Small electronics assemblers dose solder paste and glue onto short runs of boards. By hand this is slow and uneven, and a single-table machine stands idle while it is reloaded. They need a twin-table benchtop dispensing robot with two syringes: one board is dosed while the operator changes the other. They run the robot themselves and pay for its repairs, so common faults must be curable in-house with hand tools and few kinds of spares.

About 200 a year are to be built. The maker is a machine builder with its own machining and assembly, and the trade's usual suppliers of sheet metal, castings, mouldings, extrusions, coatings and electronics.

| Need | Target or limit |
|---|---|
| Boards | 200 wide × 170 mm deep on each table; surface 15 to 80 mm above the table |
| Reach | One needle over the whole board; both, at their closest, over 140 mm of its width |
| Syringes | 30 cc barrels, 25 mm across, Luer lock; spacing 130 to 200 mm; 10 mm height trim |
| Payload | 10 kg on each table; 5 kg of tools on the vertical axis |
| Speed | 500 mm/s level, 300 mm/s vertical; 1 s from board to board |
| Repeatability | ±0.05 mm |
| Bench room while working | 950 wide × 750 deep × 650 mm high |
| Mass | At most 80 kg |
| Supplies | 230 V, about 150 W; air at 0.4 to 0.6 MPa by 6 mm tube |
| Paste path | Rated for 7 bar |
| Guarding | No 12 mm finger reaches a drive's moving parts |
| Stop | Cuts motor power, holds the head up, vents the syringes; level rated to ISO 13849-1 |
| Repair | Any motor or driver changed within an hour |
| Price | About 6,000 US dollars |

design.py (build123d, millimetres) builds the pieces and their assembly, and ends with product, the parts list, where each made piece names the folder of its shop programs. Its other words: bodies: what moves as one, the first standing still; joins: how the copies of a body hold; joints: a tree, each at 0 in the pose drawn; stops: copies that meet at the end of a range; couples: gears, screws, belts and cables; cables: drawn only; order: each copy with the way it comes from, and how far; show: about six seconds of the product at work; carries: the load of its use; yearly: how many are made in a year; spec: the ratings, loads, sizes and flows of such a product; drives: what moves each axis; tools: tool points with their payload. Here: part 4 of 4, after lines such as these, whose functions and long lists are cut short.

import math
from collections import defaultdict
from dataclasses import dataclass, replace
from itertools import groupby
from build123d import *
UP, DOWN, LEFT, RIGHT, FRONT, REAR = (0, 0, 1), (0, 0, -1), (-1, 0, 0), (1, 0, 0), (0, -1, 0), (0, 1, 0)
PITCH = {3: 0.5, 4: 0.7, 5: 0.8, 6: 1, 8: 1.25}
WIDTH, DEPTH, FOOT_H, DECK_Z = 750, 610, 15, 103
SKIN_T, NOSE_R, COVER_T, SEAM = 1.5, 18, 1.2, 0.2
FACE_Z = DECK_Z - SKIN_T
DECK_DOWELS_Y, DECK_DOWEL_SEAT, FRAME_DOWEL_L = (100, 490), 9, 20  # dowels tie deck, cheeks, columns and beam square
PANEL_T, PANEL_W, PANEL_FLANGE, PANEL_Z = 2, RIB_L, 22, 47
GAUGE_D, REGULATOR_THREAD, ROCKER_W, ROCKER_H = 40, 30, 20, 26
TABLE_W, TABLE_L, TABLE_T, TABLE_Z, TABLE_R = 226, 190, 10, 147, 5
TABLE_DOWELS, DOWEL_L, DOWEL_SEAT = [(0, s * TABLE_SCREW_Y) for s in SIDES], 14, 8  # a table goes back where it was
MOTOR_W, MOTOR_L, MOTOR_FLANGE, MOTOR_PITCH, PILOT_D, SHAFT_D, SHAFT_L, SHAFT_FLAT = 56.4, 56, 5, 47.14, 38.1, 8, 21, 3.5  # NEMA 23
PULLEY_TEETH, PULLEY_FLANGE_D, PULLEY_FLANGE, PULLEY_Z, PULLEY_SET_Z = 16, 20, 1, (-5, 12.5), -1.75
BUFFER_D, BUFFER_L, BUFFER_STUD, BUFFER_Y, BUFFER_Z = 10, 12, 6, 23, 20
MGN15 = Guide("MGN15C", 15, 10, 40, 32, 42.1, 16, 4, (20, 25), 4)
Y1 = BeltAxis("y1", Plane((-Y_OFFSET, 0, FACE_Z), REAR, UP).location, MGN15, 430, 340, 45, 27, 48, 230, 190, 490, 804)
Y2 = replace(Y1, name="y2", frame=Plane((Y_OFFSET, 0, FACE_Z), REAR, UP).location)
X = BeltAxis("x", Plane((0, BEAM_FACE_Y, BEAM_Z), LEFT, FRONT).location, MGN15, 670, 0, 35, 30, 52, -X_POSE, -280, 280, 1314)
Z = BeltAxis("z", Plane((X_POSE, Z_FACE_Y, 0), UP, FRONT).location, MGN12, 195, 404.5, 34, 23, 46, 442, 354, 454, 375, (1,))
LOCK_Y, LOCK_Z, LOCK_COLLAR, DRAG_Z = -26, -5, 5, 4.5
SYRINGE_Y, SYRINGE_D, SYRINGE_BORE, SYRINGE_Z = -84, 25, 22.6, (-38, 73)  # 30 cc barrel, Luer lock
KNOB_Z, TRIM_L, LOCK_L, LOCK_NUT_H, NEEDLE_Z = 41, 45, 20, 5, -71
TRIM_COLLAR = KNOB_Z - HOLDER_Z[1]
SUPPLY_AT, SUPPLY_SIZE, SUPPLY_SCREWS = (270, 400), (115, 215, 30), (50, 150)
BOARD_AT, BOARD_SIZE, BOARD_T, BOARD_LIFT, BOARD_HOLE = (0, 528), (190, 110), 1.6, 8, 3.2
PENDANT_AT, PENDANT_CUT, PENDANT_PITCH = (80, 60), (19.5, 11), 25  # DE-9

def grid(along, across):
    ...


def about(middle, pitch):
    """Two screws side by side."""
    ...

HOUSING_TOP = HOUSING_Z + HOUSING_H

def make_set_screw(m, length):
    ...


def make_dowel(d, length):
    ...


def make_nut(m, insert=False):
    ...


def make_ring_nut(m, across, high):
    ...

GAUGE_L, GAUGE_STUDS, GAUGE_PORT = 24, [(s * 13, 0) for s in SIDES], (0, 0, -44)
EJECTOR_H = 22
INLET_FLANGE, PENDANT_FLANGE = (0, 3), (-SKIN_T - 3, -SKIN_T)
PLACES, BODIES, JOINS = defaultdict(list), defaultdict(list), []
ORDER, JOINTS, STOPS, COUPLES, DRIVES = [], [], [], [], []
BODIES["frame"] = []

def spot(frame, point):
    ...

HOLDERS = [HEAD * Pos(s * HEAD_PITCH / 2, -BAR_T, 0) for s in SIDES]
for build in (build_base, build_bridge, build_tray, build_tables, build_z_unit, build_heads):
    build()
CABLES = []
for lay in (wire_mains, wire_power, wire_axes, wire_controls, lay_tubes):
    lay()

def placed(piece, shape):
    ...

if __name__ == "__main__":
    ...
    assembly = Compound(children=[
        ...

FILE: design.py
        *placed("Dowel 4x40", make_dowel(4, 40)),  # Dowel 4x40
        *placed("Dowel 4x14", make_dowel(4, DOWEL_L)),  # Dowel 4x14
        *placed("Dowel 6x20", make_dowel(6, FRAME_DOWEL_L)),  # Dowel 6x20
        *placed("Lock nut M4", make_nut(4, insert=True)),  # Lock nut M4
        *placed("Nut M3", make_nut(3)),  # Nut M3
        *placed("Nut M4", make_nut(4)),  # Nut M4
        *placed("Ring nut M12", make_ring_nut(12, 17, 3)),  # Ring nut M12
        *placed("Ring nut M16", make_ring_nut(16, 21, 4)),  # Ring nut M16
        *placed("Set screw M4x5", make_set_screw(4, 5)),  # Set screw M4x5
    ])

WHITE, BLACK = "#f1f1ee paint", "#232426 paint"
ALLOY, BEAM_ALLOY, SHEET_ALLOY = "aluminium 6061-T6", "aluminium 6063-T6", "aluminium 5052-H32"
SHEET_STEEL, COVER_STEEL, MILD_STEEL, TURNING_STEEL = "steel DC01", "structural steel S355", "mild steel S235", "free-cutting steel 11SMnPb30"


def made(material, finish, *names):
    return {name: {"folder": name.lower().replace(" ", "_"), "material": material, "finish": finish} for name in names}


def bought(name, finish, material, grams, *threads):
    return {"bought": name, "finish": finish, "material": material, "grams": grams, **({"threads": list(threads)} if threads else {})}


def thread(male, m, start, end, pitch=None):
    return {"male": male, "d": m, "pitch": pitch or PITCH[m], "from": list(start), "to": list(end)}


def threads_at(points, male, m, start, end):
    return [thread(male, m, (x, y, start), (x, y, end)) for x, y in points]


def along_z(male, m, start, end, pitch=None):
    return thread(male, m, (0, 0, start), (0, 0, end), pitch)


def standard(name):
    """The standard of a screw, nut or dowel, from its name."""
    kind, size = name.rsplit(" ", 1)
    code = {"cap screw": "ISO4762", "button screw": "ISO7380", "set screw": "ISO4026", "nut": "ISO4032", "lock nut": "ISO10511", "clinch nut": "CLINCH", "dowel": "ISO2338"}
    code = code.get(kind.lower().removeprefix("black "))
    return code and size[-1].isdigit() and {"bought": f"{code} {size}", "finish": "blackened steel" if kind.startswith(("Black", "Set")) else "zinc steel" if kind != "Dowel" else "steel"}


def axis_pieces(axis):
    letter, guide = axis.name[0].upper(), axis.guide
    unit, big = f"linear guide {guide.name}, rail {axis.rail_l}", guide is MGN15
    return {
        letter + " rail": bought(unit, "steel", "bearing steel 100Cr6", round(axis.rail_l * (1.06 if big else 0.65))),
        letter + " block": bought(unit, "steel", "bearing steel 100Cr6", 59 if big else 54, *threads_at(grid(*guide.screws), False, 3, guide.height, guide.height - guide.thread)),
        letter + " belt": bought(f"timing belt {axis.belt}-3GT-9, glass cord", "black rubber", "rubber CR", round(axis.belt * 0.022)),
    }


MOTOR = "stepper motor NEMA 23, 1.8 deg, 1.2 N m, 2.8 A, 24 V, shaft 8"
BRAKE_MOTOR = MOTOR + ", with power-off brake 1.2 N m, 24 V 5 W"
GAUGE, ROCKER = "panel pressure gauge 40 mm, 0 to 1 MPa", "rocker switch, two poles, 250 V 16 A, lit"
SYRINGE = "dispensing syringe barrel 30 cc with wiper piston, Luer lock"
GREEN, RED = "#12b84a plastic", "#d5162a plastic"

product = {
    "name": "Twin-table benchtop solder paste dispensing robot",
    "yearly": 200,
    "pieces": {
        **made(SHEET_STEEL, WHITE, "Deck skin", "Belt guard", "Chain trough", "Rear cover"),
        **made(COVER_STEEL, WHITE, "Y cover", "Beam cover"),  # they span their whole axis, and are leant on
        **made(SHEET_STEEL, BLACK, "Z housing", "Z hood", "Bottom pan"),
        **made(ALLOY, BLACK, "Z floor"),
        **made(SHEET_STEEL, "zinc steel", "Tray", "Hatch", "Home flag"),
        **made(SHEET_ALLOY, "#101012 paint", "Front panel"),
        **made(SHEET_ALLOY, "anodised aluminium", "Column cover", "Duct cover"),
        **made(ALLOY, "aluminium", "Deck plate", "Cheek", "Rib"),
        **made(ALLOY, "anodised aluminium", "End block", "Saddle", "Table", "Tension slide", "Idler", "Belt clamp", "Left column", "Right column", "X carriage", "Shelf",
               "Chain hanger", "Z plate", "Z tensioner", "Z slide", "Head plate", "Side block", "Crossbar", "Holder base", "Trim slider", "Stop block",
               "Holder back", "Clamp ring", "Cup ring"),
        **made(BEAM_ALLOY, "anodised aluminium", "Beam"),
        **made(TURNING_STEEL, "blackened steel", "Idler axle"),
        **made(MILD_STEEL, "zinc steel", "Nut strip"),
        **made("FR4", "green", "Controller board"),
        **axis_pieces(Y1), **axis_pieces(X), **axis_pieces(Z),
        "Motor stator": bought(MOTOR, "black paint", MILD_STEEL, 520),
        "Motor rotor": bought(MOTOR, "steel", "steel C45", 190),
        "Brake motor stator": bought(BRAKE_MOTOR, "black paint", MILD_STEEL, 830),
        "Brake motor rotor": bought(BRAKE_MOTOR, "steel", "steel C45", 210),
        "Pulley": bought(f"timing pulley 3GT, {PULLEY_TEETH} teeth, bore {SHAFT_D}", "aluminium", ALLOY, 8,
                         *[thread(False, 4, *[(x * r, y * r, PULLEY_SET_Z) for r in (PULLEY_FLANGE_D / 2, SHAFT_FLAT)]) for x, y, _ in (RIGHT, REAR)]),
        "Bearing outer ring": {"bought": "BEARING 685"},
        "Bearing inner ring": {"bought": "BEARING 685"},
        "Idler clip": {"bought": "DIN6799 4"},
        "Home switch": bought("slotted optical switch 24 V, NPN, with plug", "black plastic", "PBT-GF30", 4),
        "Buffer": bought(f"polyurethane buffer {BUFFER_D} x {BUFFER_L} on an M4 stud", "#c9922e plastic", "TPU", 2, along_z(True, 4, 0, -BUFFER_STUD)),
        "Washer M4": {"bought": "ISO7089 M4", "finish": "zinc steel"},
        "Edge guard": bought("push-on edge guard for 1.5 sheet", "black rubber", "rubber EPDM", 0.5),
        "Chain end": bought("end link of energy chain 10 x 20, R48, with tie comb", "black plastic", "PA6-GF30", 6),
        "Foot": bought("rubber machine foot 26 x 15 on an M8 stud", "black rubber", "rubber NR", 18, along_z(True, 8, 0, 14)),
        "Trim knob": bought(f"knurled shoulder thumb screw M4 x {TRIM_L}", "blackened steel", MILD_STEEL, 12, along_z(True, 4, -TRIM_COLLAR, -TRIM_L)),
        "Lock knob": bought(f"knurled shoulder thumb screw M4 x {LOCK_L}", "blackened steel", MILD_STEEL, 7, along_z(True, 4, -LOCK_COLLAR, -LOCK_L)),
        "Syringe": bought(SYRINGE, "clear", "PP", 11),
        "Piston": bought(SYRINGE, "white plastic", "HDPE", 2),
        "Syringe cap": bought("bayonet barrel adapter 30 cc with O-ring and hose barb", "clear", "PC", 9),
        "Needle": bought("dispensing needle 18 gauge, Luer lock", "steel", "stainless steel 304", 0.4),
        "Regulator": bought("panel air regulator 0.01 to 0.7 MPa with push-in fittings", "black plastic", "aluminium A380", 200, along_z(True, REGULATOR_THREAD, -PANEL_T, 9, 1.5)),
        "Regulator nut": bought("ring nut M30x1.5", "black plastic", "acetal (POM)", 4, along_z(False, REGULATOR_THREAD, 0, 6, 1.5)),
        "Gauge case": bought(GAUGE, "chrome", "stainless steel 304", 60, *threads_at(GAUGE_STUDS, True, 3, -GAUGE_L, -GAUGE_L - 9)),
        "Gauge dial": bought(GAUGE, "#dfe3ee paint", SHEET_ALLOY, 3),
        "Gauge pointer": bought(GAUGE, "black paint", SHEET_ALLOY, 0.2),
        "Gauge clamp": bought("rear clamp for a 40 mm panel gauge", "zinc steel", SHEET_STEEL, 15),
        "Small button": bought("push button 12 mm, 24 V, momentary", GREEN, "PC", 5, along_z(True, 12, 0, -12, 1)),
        "Start button": bought("square push button 16 mm, 24 V, momentary", GREEN, "PC", 8, along_z(True, 16, 0, -12, 1)),
        "Reset button": bought("round push button 16 mm, 24 V, momentary", GREEN, "PC", 8, along_z(True, 16, 0, -12, 1)),
        "Stop button": bought("latching stop button 16 mm, 24 V 3 A, two NC contacts", RED, "PC", 9, along_z(True, 16, 0, -12, 1)),
        "Ring nut M12": bought("ring nut M12x1", "steel", "brass C360", 2, along_z(False, 12, 0, 3, 1)),
        "Ring nut M16": bought("ring nut M16x1", "black plastic", "PA6-GF30", 1, along_z(False, 16, 0, 4, 1)),
        "Rocker body": bought(ROCKER, "black plastic", "PA6 V0", 12),
        "Rocker": bought(ROCKER, "#b3141c plastic", "PC V0", 2),
        "Standoff": {"bought": f"STANDOFF M3x{BOARD_LIFT}"},
        "Earth stud": {"bought": "STUD M4x12"},
        "Lock washer": bought("toothed lock washer DIN 6798 A 4.3", "zinc steel", "spring steel", 0.1),
        "Earth lug": bought("crimp ring terminal M4 for the earth wire", "steel", "copper", 1),
        "Power supply": bought("enclosed switching power supply 230 V to 24 V 14.6 A 350 W", "aluminium", SHEET_ALLOY, 760, *threads_at(grid(*SUPPLY_SCREWS), False, 4, 0, 6)),
        "Stepper driver": bought("microstep driver 20 to 50 V, 4.2 A peak", "black paint", "aluminium 6063-T6", 280),
        "Stop relay": bought("flange power relay, coil 24 V, 50 A, with a leading tungsten contact for inrush", "black plastic", "PBT-GF30 V0", 70),
        "Fuse block": bought("split-bus blade fuse block 32 V with return bus, six ways: 4 x 4 A, 2 A, 1 A", "black plastic", "PBT-GF30 V0", 75),
        "Air filter": bought("in-line air filter 5 um, 6 mm push-in", "#cfd6da plastic", "PC", 45),
        "Air manifold": bought("push-in air manifold, one inlet, four outlets", "#3a66b0 plastic", "PBT-GF30", 40),
        "Valve": bought("3/2 solenoid valve 24 V 2.5 W with push-in fittings", "aluminium", "aluminium A380", 120),
        "Ejector": bought("vacuum ejector, 0.5 mm nozzle, push-in", "#e8e4d8 plastic", "PBT-GF30", 20, thread(False, 5, (0, -10, EJECTOR_H), (0, -10, EJECTOR_H - 6))),
        "Silencer": bought("sintered silencer M5", "brass", "sintered bronze", 3, along_z(True, 5, 0, -4)),
        "Fan": bought("fan 50 x 15, 24 V 2 W", "black plastic", "PBT-GF30 V0", 28),
        "Mains inlet": bought("IEC C14 inlet 250 V with a slow 3.15 A fuse", "black plastic", "PA6 V0", 16),
        "Pendant socket": bought("DE-9 socket with threaded flange", "steel", "PBT-GF30", 8, *threads_at(about((0, 0), PENDANT_PITCH), False, 3, *PENDANT_FLANGE[::-1])),
        "Air inlet": bought("bulkhead push-in union 6 mm", "brass", "brass C360", 20, along_z(True, 12, 0, -14, 1)),
        "Throttle": bought("panel needle valve, 4 mm push-in", "steel", "brass C360", 35, along_z(True, 12, -SKIN_T, 8, 1)),
        **{name: standard(name) for name in PLACES if " " in name and standard(name)},
    },
    "bodies": BODIES,
    "joins": JOINS,
    "joints": JOINTS,
    "stops": STOPS,
    "couples": COUPLES,
    "drives": DRIVES,
    # Rails
    #   230 V, 3.15 A: fused inlet, two-pole rocker, power supply (brown and blue wires); earth from the inlet to the rear cover's stud,
    #     and from there to the supply and to the front panel's stud, which is bonded to the frame
    #   24 V, 14.6 A: power supply to the fuse block by 2.5 mm2 wires: its return, the board's bus, and the drives' bus through the stop relay
    #   24 V, 4 A, four times: fuse block to each driver (red two-core leads, 0.5 mm2)
    #   24 V, 2 A: fuse block to the board (red three-core lead, whose third core brings the drives' bus through a 1 A fuse)
    #   5 V, 0.5 A: converter on the board, for its logic, the drivers' inputs and the pendant
    # Loads and inputs
    #   Motors y1, y2, x, z, 2.8 A a phase: one 4.2 A driver each, by a black four-core lead; x up the left column, z on through the chain
    #   Z brake, 0.2 A: transistor output at "z brake", by a two-core lead beside the motor's. Without current it holds 155 N, against 67 N of loaded head
    #   Drivers: step, direction and enable from the board's "signal" plugs, by grey four-core leads
    #   Home switches y1, y2, x, z, 24 V: optocoupled inputs at the board's "home" plugs, by grey three-core leads beside the motors'
    #   Seven green buttons: optocoupled inputs at the "buttons" header, one pair each
    #   Stop button: two contacts, each by its own two-core lead to the five-way "stop" plug. The first feeds the relay's coil, the brake and both valves, so it cuts
    #     the drives, closes the brake and vents the syringes; the second blocks the step pulses and takes the drivers' enable away
    #   The board watches both contacts and the drives' bus: it does not start again after a welded relay, and closes the brake as the mains fail
    #   Relay coil and valves, 0.1 A each: transistor outputs with diodes at "relay", "valve 1" and "valve 2", by a pair each
    #   Fan, 0.1 A: 24 V at "fan", by its own pair. Pendant socket: RS-232 and 5 V at "pendant"
    #   There are no encoders: steps are counted from home
    # Air: inlet, filter, manifold, and for each head a regulator with its gauge and a valve; at rest the valve joins the syringe to
    # a throttled ejector, which sucks back. The tubes and the chain are listed as cables
    "cables": CABLES,
    "order": ORDER,
    "tools": [
        # The Z slide's 5 kg is shared out between the needles; a heavy tool is screwed to the head plate
        *[{"on": f"Needle-{k + 1}", "at": spot(frame, (0, SYRINGE_Y, NEEDLE_Z)), "payload_kg": 2.5} for k, frame in enumerate(HOLDERS)],
        *[{"on": f"Table-{k + 1}", "at": spot(axis.carriage, (0, 0, TABLE_Z - FACE_Z)), "payload_kg": 10} for k, axis in enumerate((Y1, Y2))],
    ],
    "carries": [{"on": [f"Table-{k}"], "newtons": 100} for k in (1, 2)],
    "show": [
        {"move": {"x": -181, "y1": 80, "z": -60}, "seconds": 0.9},
        {"move": {"z": -86}, "seconds": 0.3},
        {"move": {"x": -151, "y1": 170}, "seconds": 0.7},
        {"move": {"z": -50}, "seconds": 0.3},
        {"move": {"x": 149, "y1": -40, "y2": 190}, "seconds": 1.1},
        {"move": {"z": -86}, "seconds": 0.3},
        {"move": {"x": 119, "y2": 70}, "seconds": 0.8},
        {"move": {"z": 12}, "seconds": 0.5},
        {"move": {"x": 0, "y1": 0, "y2": 0, "z": 0}, "seconds": 1.1},
    ],
    "spec": {
        "size": [WIDTH, None, HOUSING_TOP],
        "grams": 70000,
        "volts": 230,
        "watts": 150,
        "flows": [{"of": "solder paste", "bar": 7, "in": spot(frame, (0, SYRINGE_Y, SYRINGE_Z[0] + 20)), "out": spot(frame, (0, SYRINGE_Y, NEEDLE_Z + 1)), "bore": 0.8} for frame in HOLDERS],
    },
}
